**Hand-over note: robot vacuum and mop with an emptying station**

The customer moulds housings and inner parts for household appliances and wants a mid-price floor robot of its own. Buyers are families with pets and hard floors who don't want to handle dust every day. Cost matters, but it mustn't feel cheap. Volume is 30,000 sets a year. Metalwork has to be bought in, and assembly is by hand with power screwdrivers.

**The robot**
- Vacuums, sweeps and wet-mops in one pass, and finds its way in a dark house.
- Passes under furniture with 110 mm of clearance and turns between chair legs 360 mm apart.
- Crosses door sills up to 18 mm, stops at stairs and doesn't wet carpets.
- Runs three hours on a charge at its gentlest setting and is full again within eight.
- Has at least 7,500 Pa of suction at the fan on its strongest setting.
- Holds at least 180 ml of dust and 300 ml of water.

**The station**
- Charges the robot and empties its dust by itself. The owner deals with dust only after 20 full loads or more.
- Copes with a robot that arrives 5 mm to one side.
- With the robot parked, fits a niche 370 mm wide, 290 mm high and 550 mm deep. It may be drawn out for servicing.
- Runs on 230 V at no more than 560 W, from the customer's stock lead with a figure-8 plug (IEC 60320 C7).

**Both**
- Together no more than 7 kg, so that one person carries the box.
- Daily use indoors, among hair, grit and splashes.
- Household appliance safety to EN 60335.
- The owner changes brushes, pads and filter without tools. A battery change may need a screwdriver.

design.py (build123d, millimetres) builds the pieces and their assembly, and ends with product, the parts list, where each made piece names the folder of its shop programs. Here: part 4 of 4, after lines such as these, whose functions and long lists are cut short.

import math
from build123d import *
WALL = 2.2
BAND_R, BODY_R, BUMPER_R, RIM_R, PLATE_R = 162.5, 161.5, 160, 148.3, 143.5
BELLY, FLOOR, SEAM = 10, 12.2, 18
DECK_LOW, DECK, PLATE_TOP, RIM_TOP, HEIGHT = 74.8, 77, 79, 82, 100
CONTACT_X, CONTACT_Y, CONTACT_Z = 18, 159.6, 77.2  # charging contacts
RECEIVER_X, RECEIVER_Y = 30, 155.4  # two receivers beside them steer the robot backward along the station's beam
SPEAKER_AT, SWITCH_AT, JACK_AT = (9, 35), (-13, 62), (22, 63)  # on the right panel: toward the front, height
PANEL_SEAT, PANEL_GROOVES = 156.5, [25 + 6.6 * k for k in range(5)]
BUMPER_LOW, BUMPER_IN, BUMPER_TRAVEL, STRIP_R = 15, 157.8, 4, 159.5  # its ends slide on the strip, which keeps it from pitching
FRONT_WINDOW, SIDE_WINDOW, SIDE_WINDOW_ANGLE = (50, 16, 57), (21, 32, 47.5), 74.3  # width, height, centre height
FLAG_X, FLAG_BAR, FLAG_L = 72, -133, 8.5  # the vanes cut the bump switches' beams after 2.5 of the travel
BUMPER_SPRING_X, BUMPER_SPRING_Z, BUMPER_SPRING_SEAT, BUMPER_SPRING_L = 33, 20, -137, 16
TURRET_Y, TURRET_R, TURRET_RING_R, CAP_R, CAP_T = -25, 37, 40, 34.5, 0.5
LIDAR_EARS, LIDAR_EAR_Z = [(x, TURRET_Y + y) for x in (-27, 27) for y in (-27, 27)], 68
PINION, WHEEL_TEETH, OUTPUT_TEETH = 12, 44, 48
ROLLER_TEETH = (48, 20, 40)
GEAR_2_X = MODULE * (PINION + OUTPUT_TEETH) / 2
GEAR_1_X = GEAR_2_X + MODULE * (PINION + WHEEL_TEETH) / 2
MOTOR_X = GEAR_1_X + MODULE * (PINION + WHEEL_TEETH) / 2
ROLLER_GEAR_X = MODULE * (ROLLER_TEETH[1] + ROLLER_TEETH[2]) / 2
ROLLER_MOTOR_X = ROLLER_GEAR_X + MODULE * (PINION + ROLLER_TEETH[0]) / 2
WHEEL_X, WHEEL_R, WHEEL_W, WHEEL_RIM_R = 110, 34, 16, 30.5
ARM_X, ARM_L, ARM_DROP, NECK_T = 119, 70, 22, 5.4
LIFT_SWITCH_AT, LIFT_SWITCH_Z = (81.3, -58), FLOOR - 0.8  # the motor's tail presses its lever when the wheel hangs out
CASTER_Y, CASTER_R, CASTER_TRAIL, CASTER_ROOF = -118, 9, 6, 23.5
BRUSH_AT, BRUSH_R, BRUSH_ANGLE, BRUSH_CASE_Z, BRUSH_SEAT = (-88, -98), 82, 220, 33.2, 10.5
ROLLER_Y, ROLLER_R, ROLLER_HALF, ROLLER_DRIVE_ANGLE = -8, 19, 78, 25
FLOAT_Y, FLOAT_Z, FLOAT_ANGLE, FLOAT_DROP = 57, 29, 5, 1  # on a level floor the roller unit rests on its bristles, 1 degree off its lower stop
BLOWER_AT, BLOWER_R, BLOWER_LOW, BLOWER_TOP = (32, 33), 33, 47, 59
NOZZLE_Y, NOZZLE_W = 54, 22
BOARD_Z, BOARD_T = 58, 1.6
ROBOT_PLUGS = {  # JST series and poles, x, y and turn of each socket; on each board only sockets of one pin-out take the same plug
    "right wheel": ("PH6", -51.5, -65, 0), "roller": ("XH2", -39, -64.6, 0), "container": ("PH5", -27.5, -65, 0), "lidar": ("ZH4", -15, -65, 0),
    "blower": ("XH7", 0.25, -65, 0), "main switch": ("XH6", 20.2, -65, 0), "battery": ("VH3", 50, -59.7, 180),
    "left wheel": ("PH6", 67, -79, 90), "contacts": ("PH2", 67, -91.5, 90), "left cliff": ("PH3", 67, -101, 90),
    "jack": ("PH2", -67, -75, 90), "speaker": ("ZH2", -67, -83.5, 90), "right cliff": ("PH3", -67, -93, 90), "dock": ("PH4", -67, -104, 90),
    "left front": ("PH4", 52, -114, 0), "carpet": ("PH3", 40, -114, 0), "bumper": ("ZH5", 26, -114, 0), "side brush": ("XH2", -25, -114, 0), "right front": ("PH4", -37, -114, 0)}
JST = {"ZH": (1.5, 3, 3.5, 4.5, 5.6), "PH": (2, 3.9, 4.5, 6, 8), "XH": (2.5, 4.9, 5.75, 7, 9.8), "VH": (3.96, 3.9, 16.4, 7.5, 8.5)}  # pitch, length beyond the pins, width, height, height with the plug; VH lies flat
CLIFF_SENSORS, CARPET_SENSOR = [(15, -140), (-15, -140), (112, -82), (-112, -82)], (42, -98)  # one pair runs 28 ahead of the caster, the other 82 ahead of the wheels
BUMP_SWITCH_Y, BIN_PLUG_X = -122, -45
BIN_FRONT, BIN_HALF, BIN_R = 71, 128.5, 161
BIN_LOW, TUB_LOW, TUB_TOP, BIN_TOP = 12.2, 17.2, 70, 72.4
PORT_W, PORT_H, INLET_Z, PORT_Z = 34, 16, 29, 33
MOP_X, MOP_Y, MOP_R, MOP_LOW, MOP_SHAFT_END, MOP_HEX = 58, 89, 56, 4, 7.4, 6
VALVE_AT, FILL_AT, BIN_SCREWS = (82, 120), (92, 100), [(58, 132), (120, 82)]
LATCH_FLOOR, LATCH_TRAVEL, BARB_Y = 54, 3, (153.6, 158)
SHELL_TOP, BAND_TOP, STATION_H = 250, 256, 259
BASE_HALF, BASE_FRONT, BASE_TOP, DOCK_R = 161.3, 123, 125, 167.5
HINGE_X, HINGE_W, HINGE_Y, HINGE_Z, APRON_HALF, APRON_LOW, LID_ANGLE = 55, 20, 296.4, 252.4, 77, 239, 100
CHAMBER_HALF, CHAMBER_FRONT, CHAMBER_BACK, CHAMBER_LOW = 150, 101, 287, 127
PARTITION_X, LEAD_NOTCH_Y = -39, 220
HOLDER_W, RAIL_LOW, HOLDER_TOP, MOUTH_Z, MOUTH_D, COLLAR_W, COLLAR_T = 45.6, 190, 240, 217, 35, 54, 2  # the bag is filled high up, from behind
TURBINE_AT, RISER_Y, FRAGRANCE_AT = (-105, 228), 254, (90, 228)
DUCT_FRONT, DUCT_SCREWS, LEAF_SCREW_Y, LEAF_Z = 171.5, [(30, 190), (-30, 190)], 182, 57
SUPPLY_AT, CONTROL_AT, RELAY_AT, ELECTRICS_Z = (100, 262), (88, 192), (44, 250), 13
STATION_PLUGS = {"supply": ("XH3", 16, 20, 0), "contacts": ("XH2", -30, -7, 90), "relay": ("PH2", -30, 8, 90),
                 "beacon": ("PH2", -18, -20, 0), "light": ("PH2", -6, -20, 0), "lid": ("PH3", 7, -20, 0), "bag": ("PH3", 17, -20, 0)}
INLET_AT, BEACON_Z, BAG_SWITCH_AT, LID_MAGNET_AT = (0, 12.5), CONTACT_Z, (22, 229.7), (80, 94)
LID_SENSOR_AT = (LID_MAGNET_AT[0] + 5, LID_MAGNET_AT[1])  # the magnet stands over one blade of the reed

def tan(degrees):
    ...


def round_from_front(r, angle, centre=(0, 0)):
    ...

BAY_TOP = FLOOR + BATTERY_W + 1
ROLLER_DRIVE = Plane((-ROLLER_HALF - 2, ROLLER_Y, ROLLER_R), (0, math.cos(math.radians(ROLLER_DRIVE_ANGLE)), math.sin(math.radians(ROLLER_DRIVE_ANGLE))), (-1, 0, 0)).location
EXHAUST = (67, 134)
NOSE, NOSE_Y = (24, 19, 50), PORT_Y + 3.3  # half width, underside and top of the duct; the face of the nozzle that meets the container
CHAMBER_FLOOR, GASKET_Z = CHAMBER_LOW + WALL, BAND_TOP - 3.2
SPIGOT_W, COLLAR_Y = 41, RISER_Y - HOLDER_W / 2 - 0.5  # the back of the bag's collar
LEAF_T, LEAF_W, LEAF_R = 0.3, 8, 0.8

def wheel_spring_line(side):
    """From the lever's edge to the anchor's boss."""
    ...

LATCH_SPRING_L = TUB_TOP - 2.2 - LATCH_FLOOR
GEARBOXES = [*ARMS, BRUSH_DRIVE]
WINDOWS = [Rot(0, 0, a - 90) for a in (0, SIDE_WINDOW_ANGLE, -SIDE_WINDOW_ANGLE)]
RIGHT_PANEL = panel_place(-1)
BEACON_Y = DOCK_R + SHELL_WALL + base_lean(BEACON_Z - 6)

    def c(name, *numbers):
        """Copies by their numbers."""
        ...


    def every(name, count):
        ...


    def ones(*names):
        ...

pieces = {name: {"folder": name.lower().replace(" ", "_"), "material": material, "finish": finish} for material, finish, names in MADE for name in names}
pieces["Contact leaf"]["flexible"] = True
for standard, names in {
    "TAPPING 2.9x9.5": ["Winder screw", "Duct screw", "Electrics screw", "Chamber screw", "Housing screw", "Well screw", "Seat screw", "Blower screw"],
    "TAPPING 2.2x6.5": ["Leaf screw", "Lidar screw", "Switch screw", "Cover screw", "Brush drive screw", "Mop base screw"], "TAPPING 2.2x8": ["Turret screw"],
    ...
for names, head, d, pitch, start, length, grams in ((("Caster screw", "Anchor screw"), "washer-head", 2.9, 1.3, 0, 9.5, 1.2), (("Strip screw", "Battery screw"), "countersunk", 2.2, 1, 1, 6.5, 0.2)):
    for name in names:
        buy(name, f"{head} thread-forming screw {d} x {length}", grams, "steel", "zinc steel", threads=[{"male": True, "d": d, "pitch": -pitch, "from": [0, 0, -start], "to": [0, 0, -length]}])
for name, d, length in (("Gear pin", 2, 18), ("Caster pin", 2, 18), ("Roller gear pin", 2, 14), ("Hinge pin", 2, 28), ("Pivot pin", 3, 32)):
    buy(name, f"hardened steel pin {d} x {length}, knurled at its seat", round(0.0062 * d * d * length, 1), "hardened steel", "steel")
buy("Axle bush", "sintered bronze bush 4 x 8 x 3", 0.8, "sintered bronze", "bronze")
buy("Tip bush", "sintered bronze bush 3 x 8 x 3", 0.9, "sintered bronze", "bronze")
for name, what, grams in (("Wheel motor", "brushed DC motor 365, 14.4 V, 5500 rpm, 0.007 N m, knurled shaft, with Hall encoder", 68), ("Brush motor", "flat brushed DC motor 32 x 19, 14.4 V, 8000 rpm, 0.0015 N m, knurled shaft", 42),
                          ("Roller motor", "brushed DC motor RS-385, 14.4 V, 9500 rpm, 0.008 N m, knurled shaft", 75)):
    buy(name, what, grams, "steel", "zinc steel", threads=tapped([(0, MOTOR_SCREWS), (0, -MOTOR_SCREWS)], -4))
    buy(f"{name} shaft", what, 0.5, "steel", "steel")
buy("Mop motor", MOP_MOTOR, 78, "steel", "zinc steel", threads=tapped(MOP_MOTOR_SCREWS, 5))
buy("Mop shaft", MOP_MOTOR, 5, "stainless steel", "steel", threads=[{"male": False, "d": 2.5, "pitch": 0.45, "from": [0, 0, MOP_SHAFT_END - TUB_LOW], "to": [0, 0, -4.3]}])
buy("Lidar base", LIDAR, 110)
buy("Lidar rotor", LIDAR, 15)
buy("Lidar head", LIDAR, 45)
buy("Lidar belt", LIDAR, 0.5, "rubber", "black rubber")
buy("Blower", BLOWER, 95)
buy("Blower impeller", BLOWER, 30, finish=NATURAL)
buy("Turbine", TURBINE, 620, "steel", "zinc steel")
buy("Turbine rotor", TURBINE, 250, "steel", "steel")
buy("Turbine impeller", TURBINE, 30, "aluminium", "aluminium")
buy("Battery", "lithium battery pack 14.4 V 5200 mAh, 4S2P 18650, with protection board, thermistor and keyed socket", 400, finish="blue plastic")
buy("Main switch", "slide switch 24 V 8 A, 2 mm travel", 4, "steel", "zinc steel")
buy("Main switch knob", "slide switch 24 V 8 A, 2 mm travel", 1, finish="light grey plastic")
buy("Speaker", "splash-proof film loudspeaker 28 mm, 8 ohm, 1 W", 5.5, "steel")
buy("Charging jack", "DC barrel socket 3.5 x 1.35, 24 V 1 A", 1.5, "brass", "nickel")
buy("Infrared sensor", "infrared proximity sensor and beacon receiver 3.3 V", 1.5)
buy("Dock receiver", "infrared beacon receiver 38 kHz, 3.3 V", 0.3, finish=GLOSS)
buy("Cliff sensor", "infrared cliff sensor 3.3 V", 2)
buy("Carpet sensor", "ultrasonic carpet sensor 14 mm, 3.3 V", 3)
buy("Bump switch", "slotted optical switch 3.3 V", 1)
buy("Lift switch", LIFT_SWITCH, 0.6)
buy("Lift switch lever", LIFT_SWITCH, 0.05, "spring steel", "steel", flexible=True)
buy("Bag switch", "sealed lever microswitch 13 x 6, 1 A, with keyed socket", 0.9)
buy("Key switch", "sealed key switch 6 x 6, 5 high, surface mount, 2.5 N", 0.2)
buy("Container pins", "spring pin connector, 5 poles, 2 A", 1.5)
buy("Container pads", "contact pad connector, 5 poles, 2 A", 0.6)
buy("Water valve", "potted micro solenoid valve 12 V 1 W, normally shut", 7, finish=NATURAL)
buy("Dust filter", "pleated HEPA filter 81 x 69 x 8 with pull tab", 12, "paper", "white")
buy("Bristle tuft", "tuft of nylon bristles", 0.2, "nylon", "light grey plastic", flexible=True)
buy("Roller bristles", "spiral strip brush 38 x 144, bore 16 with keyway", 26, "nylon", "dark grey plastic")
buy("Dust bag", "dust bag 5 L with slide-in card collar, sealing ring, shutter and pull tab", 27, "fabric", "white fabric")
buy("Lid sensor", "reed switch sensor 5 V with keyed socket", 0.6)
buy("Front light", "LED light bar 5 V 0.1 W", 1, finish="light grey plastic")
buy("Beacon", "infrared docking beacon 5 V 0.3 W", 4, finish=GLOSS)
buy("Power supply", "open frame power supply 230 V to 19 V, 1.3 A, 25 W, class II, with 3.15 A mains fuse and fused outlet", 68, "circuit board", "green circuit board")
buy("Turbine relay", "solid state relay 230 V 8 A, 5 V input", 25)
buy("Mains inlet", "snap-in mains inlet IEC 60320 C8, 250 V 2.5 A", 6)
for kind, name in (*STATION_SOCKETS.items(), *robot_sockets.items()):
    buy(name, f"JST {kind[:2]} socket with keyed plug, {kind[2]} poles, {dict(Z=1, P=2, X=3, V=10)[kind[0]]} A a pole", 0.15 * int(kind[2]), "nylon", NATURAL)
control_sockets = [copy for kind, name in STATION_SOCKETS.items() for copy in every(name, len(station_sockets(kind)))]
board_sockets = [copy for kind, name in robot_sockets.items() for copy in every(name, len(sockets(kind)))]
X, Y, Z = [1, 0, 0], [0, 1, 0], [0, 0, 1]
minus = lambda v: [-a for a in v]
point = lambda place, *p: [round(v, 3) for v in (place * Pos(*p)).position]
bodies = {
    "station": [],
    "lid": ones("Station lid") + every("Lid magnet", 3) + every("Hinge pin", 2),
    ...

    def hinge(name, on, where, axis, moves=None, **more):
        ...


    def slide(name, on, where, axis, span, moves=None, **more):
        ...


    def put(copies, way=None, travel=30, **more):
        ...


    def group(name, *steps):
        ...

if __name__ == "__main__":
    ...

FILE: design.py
    joints = [
        slide("travel", "station", [0, 0, WHEEL_R], minus(Y), [0, 300], "robot", loose=True),  # its wheels drive the robot freely over the floor
        hinge("lid", "station", [0, HINGE_Y, HINGE_Z], minus(X), range=[0, LID_ANGLE], holds_by="hand"),
        slide("bag", "station", [0, COLLAR_Y, MOUTH_Z], Z, [0, 120], comes_out=True, after={"lid": LID_ANGLE}, holds_by="hand"),
        hinge("turbine", "station", [*TURBINE_AT, 50], minus(Z)),
        slide("bumper", "robot", [0, -BUMPER_R, 48], Y, [0, BUMPER_TRAVEL]),  # a knock on one side also yaws it within its play
        hinge("lidar", "robot", [0, TURRET_Y, LIDAR_EAR_Z - 3], Z),
        hinge("blower", "robot", [*BLOWER_AT, BLOWER_LOW], minus(Z)),
        slide("main switch", "robot", point(RIGHT_PANEL, PANEL_SEAT, *SWITCH_AT), point(RIGHT_PANEL, 0, 1, 0), [0, 2], holds_by=ones("Main switch knob", "Main switch")),
        hinge("caster swivel", "robot", [0, CASTER_Y, 28], Z, "caster"),
        hinge("caster wheel", "caster", [0, CASTER_Y + CASTER_TRAIL, CASTER_R], X),
        hinge("roller float", "robot", [0, FLOAT_Y, FLOAT_Z], minus(X), "roller unit", range=[-FLOAT_DROP, FLOAT_ANGLE], holds_by="load", lifted=True),
        hinge("roller", "roller unit", [0, ROLLER_Y, ROLLER_R], X),  # it sweeps rearward, up the scraper and into the duct
        hinge("roller gear", "roller unit", point(ROLLER_DRIVE, ROLLER_GEAR_X, 0, 7), X),
        hinge("roller rotor", "roller unit", point(ROLLER_DRIVE, ROLLER_MOTOR_X, 0, 0), X),
        slide("container", "robot", [0, 110, 40], Y, [0, 100], comes_out=True, after={"travel": 300, "latch": LATCH_TRAVEL}),
        slide("latch", "container", [0, 156, 64], minus(Z), [0, LATCH_TRAVEL]),
    ]
    couples = [
        {"follows": "roller gear", "drive": "roller", "ratio": -ROLLER_TEETH[2] / ROLLER_TEETH[1], "between": ones("Roller compound gear", "Roller gear")},
        {"follows": "roller rotor", "drive": "roller gear", "ratio": -ROLLER_TEETH[0] / PINION, "between": ["Pinion-4", "Roller compound gear-1"]},
    ]
    joins = [[f"{a}-1", f"{b}-1", how] for a, b, how in (
        ("Lid gasket", "Bag chamber", "glue"), ("Bag holder", "Bag chamber", "glue"), ("Filter cage", "Bag chamber", "rests"), ("Dock nozzle", "Station duct", "glue"),
        ("Lid sensor", "Bag chamber", "glue"), ("Ribbed panel", "Station shell", "glue"), ("Front light", "Ribbed panel", "glue"),
        ("Grip recess", "Station shell", "glue"), ("Left side panel", "Station base", "glue"), ("Vent panel", "Station base", "glue"), ("Vent foam", "Station base", "glue"), ("Mains inlet", "Station base", "snap"),
        ("Turbine seal", "Turbine", "glue"), ("Port seal", "Dock nozzle", "glue"), ("Riser seal", "Station duct", "glue"), ("Beacon", "Station base", "glue"), ("Motor filter", "Bag chamber", "press"),
        ("Fragrance pot", "Bag chamber", "rests"), ("Bag switch", "Bag chamber", "glue"), ("Top plate", "Upper housing", "glue"), ("Turret cap", "Turret guard", "glue"),
        ("Speaker", "Switch panel", "glue"), ("Charging jack", "Switch panel", "glue"), ("Front window", "Bumper", "glue"), ("Infrared sensor", "Front window", "glue"), ("Caster pin", "Caster fork", "press"),
        ("Roller guard", "Roller housing", "snap"), ("Roller bristles", "Roller core", "press"), ("Roller bearing outer", "Roller core", "press"), ("Roller bearing inner", "Roller cap", "press"),
        ("Roller gear pin", "Roller gear case", "press"), ("Inlet seal", "Container tub", "glue"), ("Blower hood", "Blower", "glue"), ("Blower ring", "Blower seat", "glue"), ("Outlet seal", "Container tub", "glue"), ("Exhaust duct", "Blower", "glue"),
        ("Exhaust foam", "Exhaust duct", "glue"), ("Carpet sensor", "Chassis", "glue"), ("Container pins", "Chassis", "glue"), ("Tank lid", "Container tub", "weld"), ("Filter cover", "Container tub", "snap"),
        ("Filter seal", "Dust filter", "glue"), ("Cover seal", "Filter cover", "glue"), ("Container pads", "Mop base", "glue"), ("Scraper", "Roller guard", "glue"),
        ("Drive bearing outer", "Roller gear case", "press"), ("Drive bearing inner", "Roller gear", "press"), ("Brush hub", "Brush axle", "press"))]
    joins += [[copy, f"{on}-1", how] for name, count, on, how in (
        ("Lid magnet", 3, "Station lid", "glue"), ("Catch magnet", 2, "Bag chamber", "glue"), ("Dock receiver", 2, "Upper housing", "glue"),
        ("Hinge pin", 2, "Station lid", "press"), ("Foot", 4, "Station base", "glue"), ("Charging contact", 2, "Upper housing", "glue"), ("Side window", 2, "Bumper", "glue"), ("Bump switch", 2, "Chassis", "glue"),
        ("Lift switch", 2, "Chassis", "glue"), ("Cliff sensor", 4, "Chassis", "glue"), ("Key switch", 3, "Main board", "solder"), ("Bristle tuft", 3, "Brush hub", "overmould"), ("Fill plug", 2, "Tank lid", "press"), ("Flap", 2, "Container tub", "press"),
        ("Water valve", 2, "Container tub", "glue")) for copy in every(name, count)]
    joins += [[copy, "Control board-1", "solder"] for copy in control_sockets]
    joins += [[copy, "Main board-1", "solder"] for copy in board_sockets]
    joins += [["Pinion-4", "Roller motor shaft-1", "press"]]
    stops = [{"joint": joint, "at": value, "between": ones(a, b)} for joint, value, a, b in (
        ("bag", 0, "Dust bag", "Bag chamber"), ("lid", 0, "Station lid", "Bag chamber"), ("lid", LID_ANGLE, "Station lid", "Station shell"), ("bumper", 0, "Bumper", "Bumper strip"), ("bumper", BUMPER_TRAVEL, "Bumper", "Chassis"),
        ("roller float", -FLOAT_DROP, "Roller housing", "Chassis"), ("roller float", FLOAT_ANGLE, "Roller housing", "Blower seat"), ("latch", 0, "Latch", "Tank lid"), ("latch", LATCH_TRAVEL, "Latch", "Container tub"))]
    springs = [{"copy": "Latch spring-1", "from": ["container", [0, 151, LATCH_FLOOR]], "to": ["latch", [0, 151, LATCH_FLOOR + LATCH_SPRING_L]]}]
    drives = [
        {"joint": "roller", "by": ones("Roller motor", "Roller motor shaft"), "rated": 0.055, "peak": 0.16, "speed": 7100},
        {"joint": "lidar", "by": ones("Lidar base", "Lidar rotor"), "rated": 0.003, "peak": 0.012, "speed": 1800},
        {"joint": "blower", "by": ones("Blower", "Blower impeller"), "rated": 0.011, "peak": 0.02, "speed": 210000},
        {"joint": "turbine", "by": ones("Turbine", "Turbine rotor"), "rated": 0.1, "peak": 0.3, "speed": 180000},
    ]

    # the three gearboxes of one kind
    gearbox_steps = []

    for n, name, carrier, case, motor, rotor, out in ((1, "left wheel", "left arm", "Left wheel arm-1", "Wheel motor-1", "Wheel motor shaft-1", X),
                                                      (2, "right wheel", "right arm", "Right wheel arm-1", "Wheel motor-2", "Wheel motor shaft-2", minus(X)),
                                                      (3, "side brush", "robot", "Brush gear case-1", "Brush motor-1", "Brush motor shaft-1", minus(Z))):
        pair = lambda piece: c(piece, 2 * n - 1, 2 * n)
        cover_screws, gears, axis = c("Cover screw", 3 * n - 2, 3 * n - 1, 3 * n), pair("Compound gear"), X if n < 3 else Z
        spindle, bushes = (f"Axle-{n}", c("Axle bush", n) + c("Tip bush", n)) if n < 3 else ("Brush axle-1", c("Tip bush", n) + c("Axle bush", n))
        bodies.setdefault(carrier, []).extend([case, motor, f"Gear cover-{n}", *pair("Motor screw"), *pair("Gear pin"), *bushes, *cover_screws])
        bodies[name] = [spindle, f"Output gear-{n}"] + ([f"Wheel-{n}", f"Tyre-{n}"] if n < 3 else ["Brush hub-1", *every("Bristle tuft", 3)])
        bodies.update({f"{name} gear 2": gears[1:], f"{name} gear 1": gears[:1], f"{name} rotor": [rotor, f"Pinion-{n}"]})
        if n < 3:
            side, arm = out[0], f"{carrier.split()[0]} suspension"
            housing = f"{carrier.split()[0].title()} wheel housing-1"
            bodies[carrier].append(f"Pivot pin-{n}")
            joints.append(hinge(arm, "robot", [side * 113, -ARM_L, WHEEL_R], minus(X), carrier, range=[0, ARM_DROP], lifted=True))
            stops += [{"joint": arm, "at": 0, "between": [case, housing]}, {"joint": arm, "at": ARM_DROP, "between": [case, "Chassis-1"]}]
            springs.append({"copy": f"Wheel spring-{n}", **{end: [body, [round(v, 3) for v in wheel_spring_line(side) @ t]] for end, body, t in (("from", carrier, 0), ("to", "robot", 1))}})
            joins += [[f"Pivot pin-{n}", case, "press"], [f"Wheel-{n}", spindle, "press"], [f"Tyre-{n}", f"Wheel-{n}", "overmould"]]
        for joint, x in ((name, 0), (f"{name} gear 2", GEAR_2_X), (f"{name} gear 1", GEAR_1_X), (f"{name} rotor", MOTOR_X)):
            joints.append(hinge(joint, carrier, point(GEARBOXES[n - 1], x, 0, 8), axis))
        couples += [{"follows": f"{name} gear 2", "drive": name, "ratio": -OUTPUT_TEETH / PINION, "between": [gears[1], f"Output gear-{n}"]},
                    {"follows": f"{name} gear 1", "drive": f"{name} gear 2", "ratio": -WHEEL_TEETH / PINION, "between": gears},
                    {"follows": f"{name} rotor", "drive": f"{name} gear 1", "ratio": -WHEEL_TEETH / PINION, "between": [f"Pinion-{n}", gears[0]]}]
        drives.append({"joint": name, "by": [motor, rotor], **({"rated": 0.3, "peak": 0.7, "speed": 510} if n < 3 else {"rated": 0.06, "peak": 0.2, "speed": 890})})
        joins += [[f"Pinion-{n}", rotor, "press"], [f"Output gear-{n}", spindle, "press"], [bushes[0], case, "press"], [bushes[1], f"Gear cover-{n}", "press"], *[[pin, case, "press"] for pin in pair("Gear pin")]]
        gearbox_steps.append(group(
            name, put([case]), put(bushes[:1], out), put([motor, rotor], minus(out)), put(pair("Motor screw"), out), put([f"Pinion-{n}"], out), put(pair("Gear pin"), out),
            put(gears[:1], out), put(gears[1:], out), put([f"Output gear-{n}"], out), group(f"cover {n}", put([f"Gear cover-{n}"]), put(bushes[1:], minus(out))), put([f"@cover {n}"], out), put(cover_screws, out),
            *([group(f"wheel {n}", put([f"Wheel-{n}"]), put([f"Tyre-{n}"], in_place="poured")), put([f"@wheel {n}"], minus(out), 50), put([spindle], minus(out), 50)] if n < 3 else [put([spindle], out, 40)])))

    for n, side, name in ((1, 1, "left mop"), (2, -1, "right mop")):
        bodies[name] = [f"Mop shaft-{n}", f"Mop disc-{n}", f"Mop disc screw-{n}", f"Hook tape-{n}", f"Mop pad-{n}"]
        joints.append(hinge(name, "container", [side * MOP_X, MOP_Y, TUB_LOW], Z))
        drives.append({"joint": name, "by": [f"Mop motor-{n}", f"Mop shaft-{n}"], "rated": 0.12, "peak": 0.4, "speed": 900})
        joins += [[f"Infrared sensor-{n + 1}", f"Side window-{n}", "glue"], [f"Hook tape-{n}", f"Mop disc-{n}", "glue"]]
        joins.append([f"Mop pad-{n}", f"Hook tape-{n}", "glue"])
        springs.append({"copy": f"Bumper spring-{n}", "from": ["robot", [side * BUMPER_SPRING_X, BUMPER_SPRING_SEAT, BUMPER_SPRING_Z]], "to": ["bumper", [side * BUMPER_SPRING_X, BUMPER_SPRING_SEAT - BUMPER_SPRING_L, BUMPER_SPRING_Z]]})

    inward = [point(p, -1, 0, 0) for p in (*WINDOWS, RIGHT_PANEL)]
    station_steps = [
        put(ones("Station base")), put(every("Foot", 4), minus(Z)), put(ones("Vent foam"), Z, 130), put(ones("Turbine mount"), Z, 130), put(ones("Turbine", "Turbine rotor", "Turbine impeller"), Z, 130), put(ones("Turbine seal"), Z),
        put(ones("Station duct"), Z, 120), put(every("Duct screw", 2), Z, 120), put(ones("Riser seal"), Z), put(ones("Dock nozzle"), minus(Y), 40), put(ones("Port seal"), minus(Y)),
        put(ones("Beacon"), path=[[0, 8, 0], [0, 0, 60]]), put(every("Contact leaf", 2), path=[[0, 12, 0], [0, 0, 80]]), put(every("Leaf screw", 2), Z, 80), put(ones("Power supply", "Turbine relay"), Z, 120),
        group("control", put(ones("Control board")), put(control_sockets, Z)), put(["@control"], Z, 120), put(every("Electrics screw", 10), Z, 120),
        put(ones("Mains inlet"), Y, 40), put(ones("Turbine cover"), Z), put(ones("Left side panel"), X), put(ones("Vent panel"), minus(X)),
        group("shell", put(ones("Station shell")), put(ones("Grip recess"), minus(X)), group("front", put(ones("Ribbed panel")), put(ones("Front light"), Y)), put(["@front"], minus(Y))),
        put(["@shell"], Z, 140), put(ones("Cord winder"), Y, 40), put(every("Winder screw", 2), Y, 40),
        group("chamber", put(ones("Bag chamber")), put(ones("Lid sensor"), minus(Z), 130), put(ones("Lid gasket", "Motor filter", "Fragrance pot"), Z, 140),
              put(ones("Bag switch", "Filter cage") + every("Catch magnet", 2), Z, 140), put(ones("Bag holder"), Z, 130), put(ones("Dust bag"), Z, 130),
              group("lid", put(ones("Station lid")), put(every("Lid magnet", 3), minus(Z))), put(["@lid"], Z),
              *[put([f"Hinge pin-{n}"], path=[[x, 0, 0], [0, 0, -130]]) for n, x in ((1, -30), (2, 30))]),
        put(["@chamber"], Z, 140), put(every("Chamber screw", 4), minus(Z), 140),
    ]
    container_steps = group(
        "container", put(ones("Container tub")), put(c("Flap", 1), path=[[0, 6, 0], [0, 0, 60]]), put(c("Flap", 2), Y), put(every("Water valve", 2), Z, 60), put(ones("Latch spring"), Z), put(ones("Latch"), Z),
        put(ones("Tank lid"), Z), put(every("Fill plug", 2), Z), group("filter", put(ones("Dust filter")), put(ones("Filter seal"), Z)), put(["@filter"], Z),
        group("filter cover", put(ones("Filter cover")), put(ones("Cover seal"), minus(Z))), put(["@filter cover"], Z), put(ones("Inlet seal", "Outlet seal"), minus(Y)),
        group("mop drive", put(ones("Mop base")), put(ones("Container pads"), Z), put(ones("Mop motor", "Mop shaft"), Z), put(["Mop motor-2", "Mop shaft-2"], Z), put(every("Mop motor screw", 4), minus(Z))),
        put(["@mop drive"], minus(Z), 40), put(every("Mop base screw", 4), minus(Z)))
    robot_steps = group(
        "robot", put(ones("Chassis")),
        group("caster", put(ones("Caster fork")), put(ones("Caster wheel"), minus(Z)), put(ones("Caster pin"), X)), put(["@caster"], minus(Z), 40), put(ones("Caster screw"), Z, 50),
        put(every("Cliff sensor", 4) + every("Bump switch", 2) + ones("Carpet sensor", "Container pins"), Z, 70), *[put(c("Lift switch", n) + c("Lift switch lever", n), Z, 70) for n in (1, 2)],
        *gearbox_steps, put(["@side brush"], Z, 70), put(every("Brush drive screw", 3), Z, 70), put(["@left wheel"], Z, 80), put(["@right wheel"], Z, 80), put(["Pivot pin-1"], X, 60), put(["Pivot pin-2"], minus(X), 60),
        put(ones("Left wheel housing", "Right wheel housing"), Z, 60), put(every("Well screw", 8), Z, 60),
        put(every("Wheel spring", 2), Z), put(every("Anchor screw", 2), Z),
        group("roller drive", put(ones("Roller gear case")), put(ones("Drive bearing inner", "Drive bearing outer"), minus(X)), put(ones("Roller motor", "Roller motor shaft"), X), put(c("Motor screw", 7, 8) + ones("Roller gear pin"), minus(X)), put(ones("Roller gear"), minus(X)),
              put(["Pinion-4"], minus(X)), put(ones("Roller compound gear"), minus(X)), put(ones("Roller gear cover"), minus(X))),
        group("roller unit", put(ones("Roller housing")), put(["@roller drive"], minus(X), 60), put(every("Roller drive screw", 2), minus(X))),
        put(["@roller unit"], Z, 70), put(ones("Blower seat"), Z, 50), put(every("Seat screw", 3) + ones("Blower ring"), Z, 40),
        group("blower", put(ones("Blower", "Blower impeller")), put(ones("Blower hood"), Z), put(ones("Exhaust duct"), X), put(ones("Exhaust foam"), X)),
        put(["@blower"], Z, 40), put(every("Blower screw", 2), Z),
        group("board", put(ones("Main board")), put(every("Key switch", 3) + board_sockets, Z)), put(["@board"], Z), put(every("Board screw", 4), Z),
        group("switch panel", put(ones("Switch panel")), put(ones("Speaker", "Charging jack"), inward[3]), put(ones("Main switch", "Main switch knob"), inward[3]), put(every("Switch screw", 2), inward[3])),
        put(["@switch panel"], Z, 70), put(ones("Exhaust grille"), Z, 70),
        # the bumper goes on while the board lies open for its plug
        put(every("Bumper spring", 2), minus(Y)),
        group("bumper", put(ones("Bumper")), *[put([copy], way, 20) for copies in (["Front window-1", *every("Side window", 2)], every("Infrared sensor", 3)) for copy, way in zip(copies, inward)]),
        put(["@bumper"], minus(Y), 180), put(ones("Bumper strip"), minus(Z)), put(every("Strip screw", 6), minus(Z)),
        group("top", put(ones("Upper housing")), put(every("Charging contact", 2), Y), put(every("Dock receiver", 2), path=[[0, -3.6, 0], [0, 0, -70]]), put(ones("Power key", "Key pad"), Z), put(ones("Top plate"), Z), put(ones("Turret guard"), Z), put(ones("Turret cap"), Z),
              put(every("Turret screw", 3), minus(Z)), put(ones("Lidar base", "Lidar rotor", "Lidar head", "Lidar belt"), minus(Z), 60), put(every("Lidar screw", 4), minus(Z))),
        container_steps, put(["@container"], Y, 140), put(["@top"], Z, 70), put(every("Housing screw", 8), minus(Z), 70),
        put(every("Mop disc", 2), minus(Z)), put(every("Mop disc screw", 2), minus(Z)), put(every("Hook tape", 2), minus(Z)), put(every("Mop pad", 2), minus(Z)),
        put(ones("Battery"), minus(Z), 60), put(ones("Battery cover"), minus(Z)), put(every("Battery screw", 2), minus(Z)),
        group("roller", put(ones("Roller core")), put(ones("Roller bristles"), X, 150), put(ones("Roller bearing inner", "Roller bearing outer"), X), put(ones("Roller cap"), X)),
        put(["@roller"], path=[[4.7, 0, 0], [0, 0, -50]]), put(ones("Roller guard"), minus(Z)), put(ones("Scraper"), minus(Z)),
        group("brush", put(ones("Brush hub")), put(every("Bristle tuft", 3), in_place="poured")), put(["@brush"], minus(Z)))

    def cleaning(mm, turns):
        roll = math.degrees(mm / WHEEL_R)
        return {"travel": mm, "left wheel": roll, "right wheel": roll, "caster wheel": math.degrees(mm / CASTER_R), "side brush": 360 * turns, "roller": 1080 * turns,
                "left mop": 360 * turns, "right mop": -360 * turns, "lidar": 720 * turns, "blower": 1440 * turns}

    def lead(d, finishes, *runs, tags=None):
        """Cores side by side along rounded corners. Each run is a body and the corners that go with it; tags: where the cores part to end."""
        corners = [(body, Vector(p)) for body, *places in runs for p in places]
        ways = [(b - a).normalized() for (_, a), (_, b) in zip(corners, corners[1:])]
        side, half = ways[0].cross(ways[1]).normalized(), (len(finishes) - 1) / 2
        course = [(*corners[0], ways[0], side)]
        for (body, p), before, after in zip(corners[1:], ways, ways[1:]):
            axis, angle = before.cross(after).normalized(), before.get_angle(after)
            reach = d * (3.25 + half * side.cross(axis).length) * tan(angle / 2)
            course += [(body, p - before * reach, before, side), (body, p + after * reach, after, side := side.rotate(Axis((0, 0, 0), axis), angle))]
        course.append((*corners[-1], ways[-1], side))
        cores = []
        for k, finish in enumerate(finishes):
            through = [[body, [round(v, 2) for v in p + across * d * (k - half)], [round(v, 3) for v in way]] for body, p, way, across in course]
            if tags:
                through[-1][1] = list(sorted(tags, key=lambda tag: side.dot(Vector(tag)))[k])
            cores.append({"d": d, "finish": finish, "through": through})
        return cores

    def plug_in(name, z=72, aside=0, plugs=ROBOT_PLUGS, board=(0, 0, BOARD_Z)):
        """From a plug straight up to this height, so far along its row of pins."""
        kind, x, y, turn = plugs[name]
        x, y = board[0] + x + aside * (turn != 90), board[1] + y + aside * (turn == 90)
        return (x, y, board[2] + BOARD_T + JST[kind[:2]][-1]), (x, y, z)

    def control(name, z, aside=0):
        return plug_in(name, z, aside, STATION_PLUGS, (*CONTROL_AT, ELECTRICS_Z))

    def drop(place, z, end):
        return (*place, z), (*place, end)

    def round_rim(r, z, *angles):
        return [(*round_from_front(r, a), z) for a in angles]

    def behind_panel(r, place):
        return point(RIGHT_PANEL, r, *place), point(RIGHT_PANEL, r + 7, *place)

    # Rails
    #   mains 230 V, 2.5 A: C8 inlet -> power supply with its 3.15 A fuse -> fused outlet -> solid state relay -> turbine (2.3 A)
    #   19 V, 1.3 A: power supply -> control board (2 A fuse) -> high-side switch -> contact leaves -> charging contacts or jack -> BQ24650 on the main board
    #     -> the pack's side of the main switch (1 A, then 16.8 V; it precharges a flat pack, watches its thermistor, and needs no controller)
    #   station 5 V, 0.2 A: step-down on the control board -> controller, relay input, beacon, light; lid sensor and bag switch are inputs that lock the turbine out
    #   battery 14.4 V, 8 A: pack with protection and thermistor -> 8 A fuse -> main switch (three pins and cores each way), which cuts all drives -> motor rail
    #   robot 5 V, 2 A: step-down from the motor rail -> load switch, opened at a low pack -> mapping module, lidar, audio amplifier; 3.3 V, 0.3 A: regulator -> controller, gyro, sensors
    # Drivers and inputs on the main board, and the lead that reaches each
    #   wheel motors (limited to 0.85 A, which is 0.7 N m): a DRV8871 each; their Hall encoders and lift switches: controller inputs; leads "left wheel", "right wheel"
    #   roller motor (cut off at 2 A) and brush motor (at 0.4 A): low-side switches with diodes and shunts; leads "roller", "side brush"
    #   mop motors (cut off at 0.5 A, a shunt each) and water valves (0.2 A): low-side switches with diodes; lead "container", over the spring pins and pads
    #   blower (3.5 A on two pairs of pins): its own driver, with speed and tacho lines; lead "blower". Lidar: 5 V, speed and data; lead "lidar"
    #   cliff, bump, carpet and infrared sensors, dock receivers: controller inputs; leads "left front", "right front", "left cliff", "right cliff", "carpet", "bumper", "dock"
    #   speaker: amplifier; lead "speaker". The three keys sit on the board, and any of them stops the robot
    SIGNAL, POWER, BATTERY, MAINS = 1.0, 1.3, 1.6, 1.8  # cores of 26, 22 and 20 AWG, and of 0.5 mm2
    RED, DARK, BLUE, BROWN, GREY = (f"{colour} plastic" for colour in ("red", "black", "blue", "brown", "light grey"))
    LOAD, SENSE = (RED, DARK), (GREY, DARK)
    GAP_Z, BASE_GAP_Z, OVER_XH = (BASE_TOP + CHAMBER_LOW) / 2, BIN_LOW + 3.5, DECK_LOW - 1
    pack_x, pack_y = ROBOT_PLUGS["battery"][1:3]
    roller_end, brush_x = point(ROLLER_DRIVE, ROLLER_MOTOR_X, 0, -39.8), BRUSH_AT[0] + MOTOR_X
    leads = [
        # the loop lets the pack drop out of its bay, to be unplugged from below
        lead(BATTERY, LOAD, ("robot", (pack_x, pack_y + JST["VH"][2] / 2, 63), (pack_x, -8, 63), (66, -8, 60), (66, -32, 57), *drop((54, -49.5), 57, BAY_TOP - 0.2))),
        lead(POWER, (RED, RED), ("robot", *plug_in("main switch", OVER_XH), *drop((36, -58), OVER_XH, 54.2), (-10, -8, 54.2), (-40, 30, 54.2), (-90, 47, 62), *behind_panel(PANEL_SEAT - 15, SWITCH_AT))),
        lead(POWER, LOAD, ("robot", *plug_in("blower", OVER_XH), *drop((14, -58), OVER_XH, 56.8), (BLOWER_AT[0], -20, 56.8), (BLOWER_AT[0], BLOWER_AT[1] - BLOWER_R, 56.8))),
        lead(SIGNAL, SENSE, ("robot", *plug_in("lidar"), *drop((-14, -56.5), 72, 56.4), *drop((-14, 18), 56.4, 64), (-14, 1.5, 64))),
        lead(SIGNAL, LOAD, ("robot", *plug_in("roller", OVER_XH), (-58, -42, 72), (-58, -10, 72)), ("roller unit", *drop(roller_end[:2], 64, roller_end[2] + 2)),
             tags=[point(ROLLER_DRIVE, ROLLER_MOTOR_X + x, -1.4, -39.8) for x in (-9, 9)]),
        lead(SIGNAL, LOAD, ("robot", *plug_in("container"), (-38, -55, 72), (-63, -43, 69), (-63, 30, 69), *drop((BIN_PLUG_X, 52), 69, BASE_GAP_Z), (BIN_PLUG_X, 60, BASE_GAP_Z))),
        lead(SIGNAL, LOAD, ("robot", *plug_in("side brush", OVER_XH), *drop((-32.6, -123), OVER_XH, 53.8), (-32.6, BRUSH_AT[1], 53.8)), tags=[(brush_x + x, BRUSH_AT[1] - 1.4, 53.8) for x in (-9, 9)]),
        lead(SIGNAL, SENSE, ("robot", *plug_in("carpet"), *drop((41, -123), 72, 40), *drop(CARPET_SENSOR, 40, FLOOR + 12))),
        lead(SIGNAL, LOAD, ("robot", *plug_in("speaker"), (-92, -82, 68), (-92, -40, 57), (-92, 40.6, 57), point(RIGHT_PANEL, PANEL_SEAT - 13, SPEAKER_AT[0], 57), *behind_panel(PANEL_SEAT - 13, SPEAKER_AT))),
        lead(SIGNAL, LOAD, ("robot", *plug_in("jack"), (-88, -55, 70), (-88, 40.6, 66), (-126, 40.6, 66), *behind_panel(PANEL_SEAT - 19, JACK_AT))),
        lead(SIGNAL, SENSE, ("robot", *plug_in("bumper"), *drop((36, -123), 72, 44), (36, -138, 44)), ("bumper", (14, -143, 44), (0, -143, FRONT_WINDOW[2]), (0, -152, FRONT_WINDOW[2]))),
    ]
    for s, side, finish, rim in ((1, "left", RED, 154.2), (-1, "right", DARK, 152.4)):
        way = lambda *corners: [(s * x, y, z) for x, y, z in corners]
        in_base = lambda *corners: [(x, y, BASE_GAP_Z) for x, y in corners]
        pads = BIN_FRONT + 4.6
        leads += [
            lead(SIGNAL, LOAD, ("robot", *plug_in(f"{side} wheel", aside=2), *way((74.5, -56, 72), (74.5, -34, 62))), (f"{side} arm", *way((74.5, -34, WHEEL_R), (74.5, -MOTOR_X, WHEEL_R), (79.9, -MOTOR_X, WHEEL_R)))),
            lead(SIGNAL, SENSE, ("robot", *plug_in(f"{side} wheel", 73.4, -3), *way((75, -82, 73.4), *drop((74, -63.2), 66, 15), (LIFT_SWITCH_AT[0] - 2.9, -63.2, 15)))),
            lead(SIGNAL, SENSE, ("robot", *plug_in(f"{side} front", aside=-s), *way(*drop((46, -125), 72, 32), *drop(CLIFF_SENSORS[0], 32, FLOOR + 9)))),
            lead(SIGNAL, SENSE, ("robot", *plug_in(f"{side} cliff"), *way((88, -94, 66), *drop(CLIFF_SENSORS[2], 58, FLOOR + 9)))),
            lead(SIGNAL, [GREY], ("robot", *plug_in("dock", aside=-s), (-95.6 + s, -96, 72), (-95.6 + s, 54 + 1.5 * s, 72), *round_rim(153.3 - 0.9 * s - 3, 72.6, -113 - s),
                                  *round_rim(153.3 - 0.9 * s, 73.8, *range(-119, -170 - 20 * (s > 0) + 10 * (s < 0), -10)), (s * RECEIVER_X - 3, RECEIVER_Y - 1.2, CONTACT_Z - 2))),
            lead(SIGNAL, SENSE, ("robot", *plug_in(f"{side} front", aside=2 * s), *way(*drop((FLAG_X + 4, BUMP_SWITCH_Y + 2.8), 72, FLOOR + 11)))),
            lead(SIGNAL, SENSE, ("robot", *plug_in("bumper", 73, 3 * s), (26 + 3 * s, -102, 73), *way((55, -107, 73), (86, -107, 71))),
                 ("bumper", *way((100, -88, 62), *round_rim(151, 69, 52, 63), *drop(round_from_front(152.4, SIDE_WINDOW_ANGLE), 69, SIDE_WINDOW[2] + 5)))),
            # round the rim's channel to a charging contact, and from the station's board to the leaf that meets it
            lead(SIGNAL, [finish], ("robot", *plug_in("contacts", aside=-s), (95.6 + s, -84, 71), (95.6 + s, 46 - 1.5 * s, 71), *round_rim(rim - 3, 72.6, 111 - s), *round_rim(rim, 73.4, 116),
                                    *round_rim(rim, CONTACT_Z, *range(123, 184 - 15 * (s > 0), 10)), (s * CONTACT_X + 1.5, 155.8, CONTACT_Z))),
            lead(SIGNAL, [finish], ("station", *control("contacts", 69 - s, -s), (30, 183 - 2 * s, 69 - s), *drop((s * CONTACT_X, 177), 69 - s, LEAF_Z + LEAF_T))),
            # in the container's base
            *[lead(SIGNAL, [core], ("container", *in_base((BIN_PLUG_X + s * (4 + t / 2), pads), (BIN_PLUG_X + s * (4 + t / 2), 106 - t / 2), (s * (96 - t / 2), 106 - t / 2), (s * (96 - t / 2), MOP_Y - 6 * t)),
                                    *drop((s * (MOP_X + 52), MOP_Y - 6 * t), BASE_GAP_Z, TUB_LOW + 10.2))) for t, core in zip((1, -1), LOAD)],
            *[lead(SIGNAL, [core], ("container", *in_base((BIN_PLUG_X + s * (1.5 + t / 2), pads), (BIN_PLUG_X + s * (1.5 + t / 2), VALVE_AT[1] - t / 2), (s * (VALVE_AT[0] - 1.7), VALVE_AT[1] - t / 2))))
              for t, core in zip((1, -1), LOAD)],
        ]
    terminal, inlet_back = (SUPPLY_AT[0] - 33, SUPPLY_AT[1] - 6), 263.8
    to_turbine = lambda s, z: [*drop((PARTITION_X + 9, LEAD_NOTCH_Y + s), z, BASE_TOP - 1.1), *drop((PARTITION_X - 9, LEAD_NOTCH_Y + s), BASE_TOP - 1.1, 62), *drop((TURBINE_AT[0] + 39, TURBINE_AT[1] + 2 * s), 62, 44)]
    leads += [
        *[lead(MAINS, [core], ("station", (4.3 * s, inlet_back, INLET_AT[1]), (4.3 * s, inlet_back - 8 + 1.5 * s, INLET_AT[1]), *drop((29, inlet_back - 8 + 1.5 * s), INLET_AT[1], 44),
                                *drop((terminal[0], terminal[1] + 2 + 1.5 * s), 44, ELECTRICS_Z + 11)))
          for s, core in ((1, BROWN), (-1, BLUE))],
        lead(MAINS, [BROWN], ("station", *drop((terminal[0], terminal[1] - 2), ELECTRICS_Z + 11, 35.5), *drop((RELAY_AT[0] + 4, RELAY_AT[1] + 1), 35.5, ELECTRICS_Z + 16))),
        lead(MAINS, [BROWN], ("station", *drop((RELAY_AT[0] - 5, RELAY_AT[1] - 1), ELECTRICS_Z + 16, 58), (RELAY_AT[0] - 5, LEAD_NOTCH_Y + 1, 58), *to_turbine(1, 58))),
        lead(MAINS, [BLUE], ("station", *drop((terminal[0], terminal[1] - 4.2), ELECTRICS_Z + 11, 62), (RELAY_AT[0], LEAD_NOTCH_Y - 1, 62), *to_turbine(-1, 62))),
        lead(POWER, LOAD, ("station", *control("supply", 40), *drop((SUPPLY_AT[0] + 33, SUPPLY_AT[1]), 40, ELECTRICS_Z + 11))),
        lead(SIGNAL, LOAD, ("station", *control("relay", 38), (50, 218, 38), *drop((RELAY_AT[0] + 4, RELAY_AT[1] - 13), 38, ELECTRICS_Z + 16))),
        lead(SIGNAL, LOAD, ("station", *control("beacon", BEACON_Z), (5, 190, BEACON_Z), (5, BEACON_Y + 5, BEACON_Z))),
        lead(SIGNAL, LOAD, ("station", *control("light", GAP_Z), (0, 118, GAP_Z), (0, 101, GAP_Z), (0, 96.7, GAP_Z + 1))),
        # service loops: both reach their sockets on the chamber while it is held 100 above the shell
        lead(SIGNAL, SENSE, ("station", *control("lid", 105), *drop((94, 190), 105, 45), *drop((94, 210), 45, GAP_Z), *drop(LID_SENSOR_AT, GAP_Z, BAND_TOP - WALL - 3))),
        lead(SIGNAL, SENSE, ("station", *control("bag", 115), *drop((106, 200), 115, 40), *drop((76, 205), 40, 110), *drop(BAG_SWITCH_AT, 110, CHAMBER_FLOOR - 6))),
    ]
    cables = [core for cores in leads for core in cores]

    product = {
        "name": "Robot vacuum and mop with self-emptying station",
        "yearly": 30000,
        "pieces": pieces,
        "bodies": bodies,
        "joins": joins,
        "joints": joints,
        "stops": stops,
        "couples": couples,
        "springs": springs,
        "bends": [ones("Lid gasket", "Station lid"), ones("Inlet seal", "Roller housing"), ones("Outlet seal", "Blower hood"), *[[f"Lift switch lever-{n}", f"Wheel motor-{n}"] for n in (1, 2)],
                  *[["Bristle tuft-3", copy] for copy in ("Wheel-2", "Tyre-2")]],  # a wheel that hangs out brushes the bristles' tips aside
        "drives": drives,
        "tools": [{"on": "Container tub-1", "at": [0, 110, 45], "payload_kg": 0.4}],  # 350 ml of water and 200 ml of dust
        "cables": cables,
        "order": [*station_steps, robot_steps, put(["@robot"], minus(Y), 100)],
        "show": [{"move": cleaning(280, 2), "seconds": 2, "steady": True}, {"move": {"bumper": BUMPER_TRAVEL, "roller float": FLOAT_ANGLE}, "seconds": 0.3},
                 {"move": {"bumper": 0, "roller float": 0}, "seconds": 0.3}, {"move": cleaning(0, 4), "seconds": 2, "steady": True},
                 {"move": {"turbine": 1440}, "seconds": 0.6, "steady": True}, {"move": {"lid": 90}, "seconds": 1}],
        "spec": {"size": [None, None, STATION_H], "grams": 6250, "volts": 230, "watts": 560, "run_hours": 3,
                 "flows": [{"of": "air", "in": [0, 20, INLET_Z], "out": [0, BIN_FRONT + 1, INLET_Z], "bore": 10},
                           {"of": "air", "in": [0, 110, 65], "out": [EXHAUST[1] - 10, NOZZLE_Y, 53], "bore": 4},
                           {"of": "air", "in": [0, NOSE_Y + 5, PORT_Z], "out": [0, COLLAR_Y - 20, MOUTH_Z], "bore": 20}]},
    }
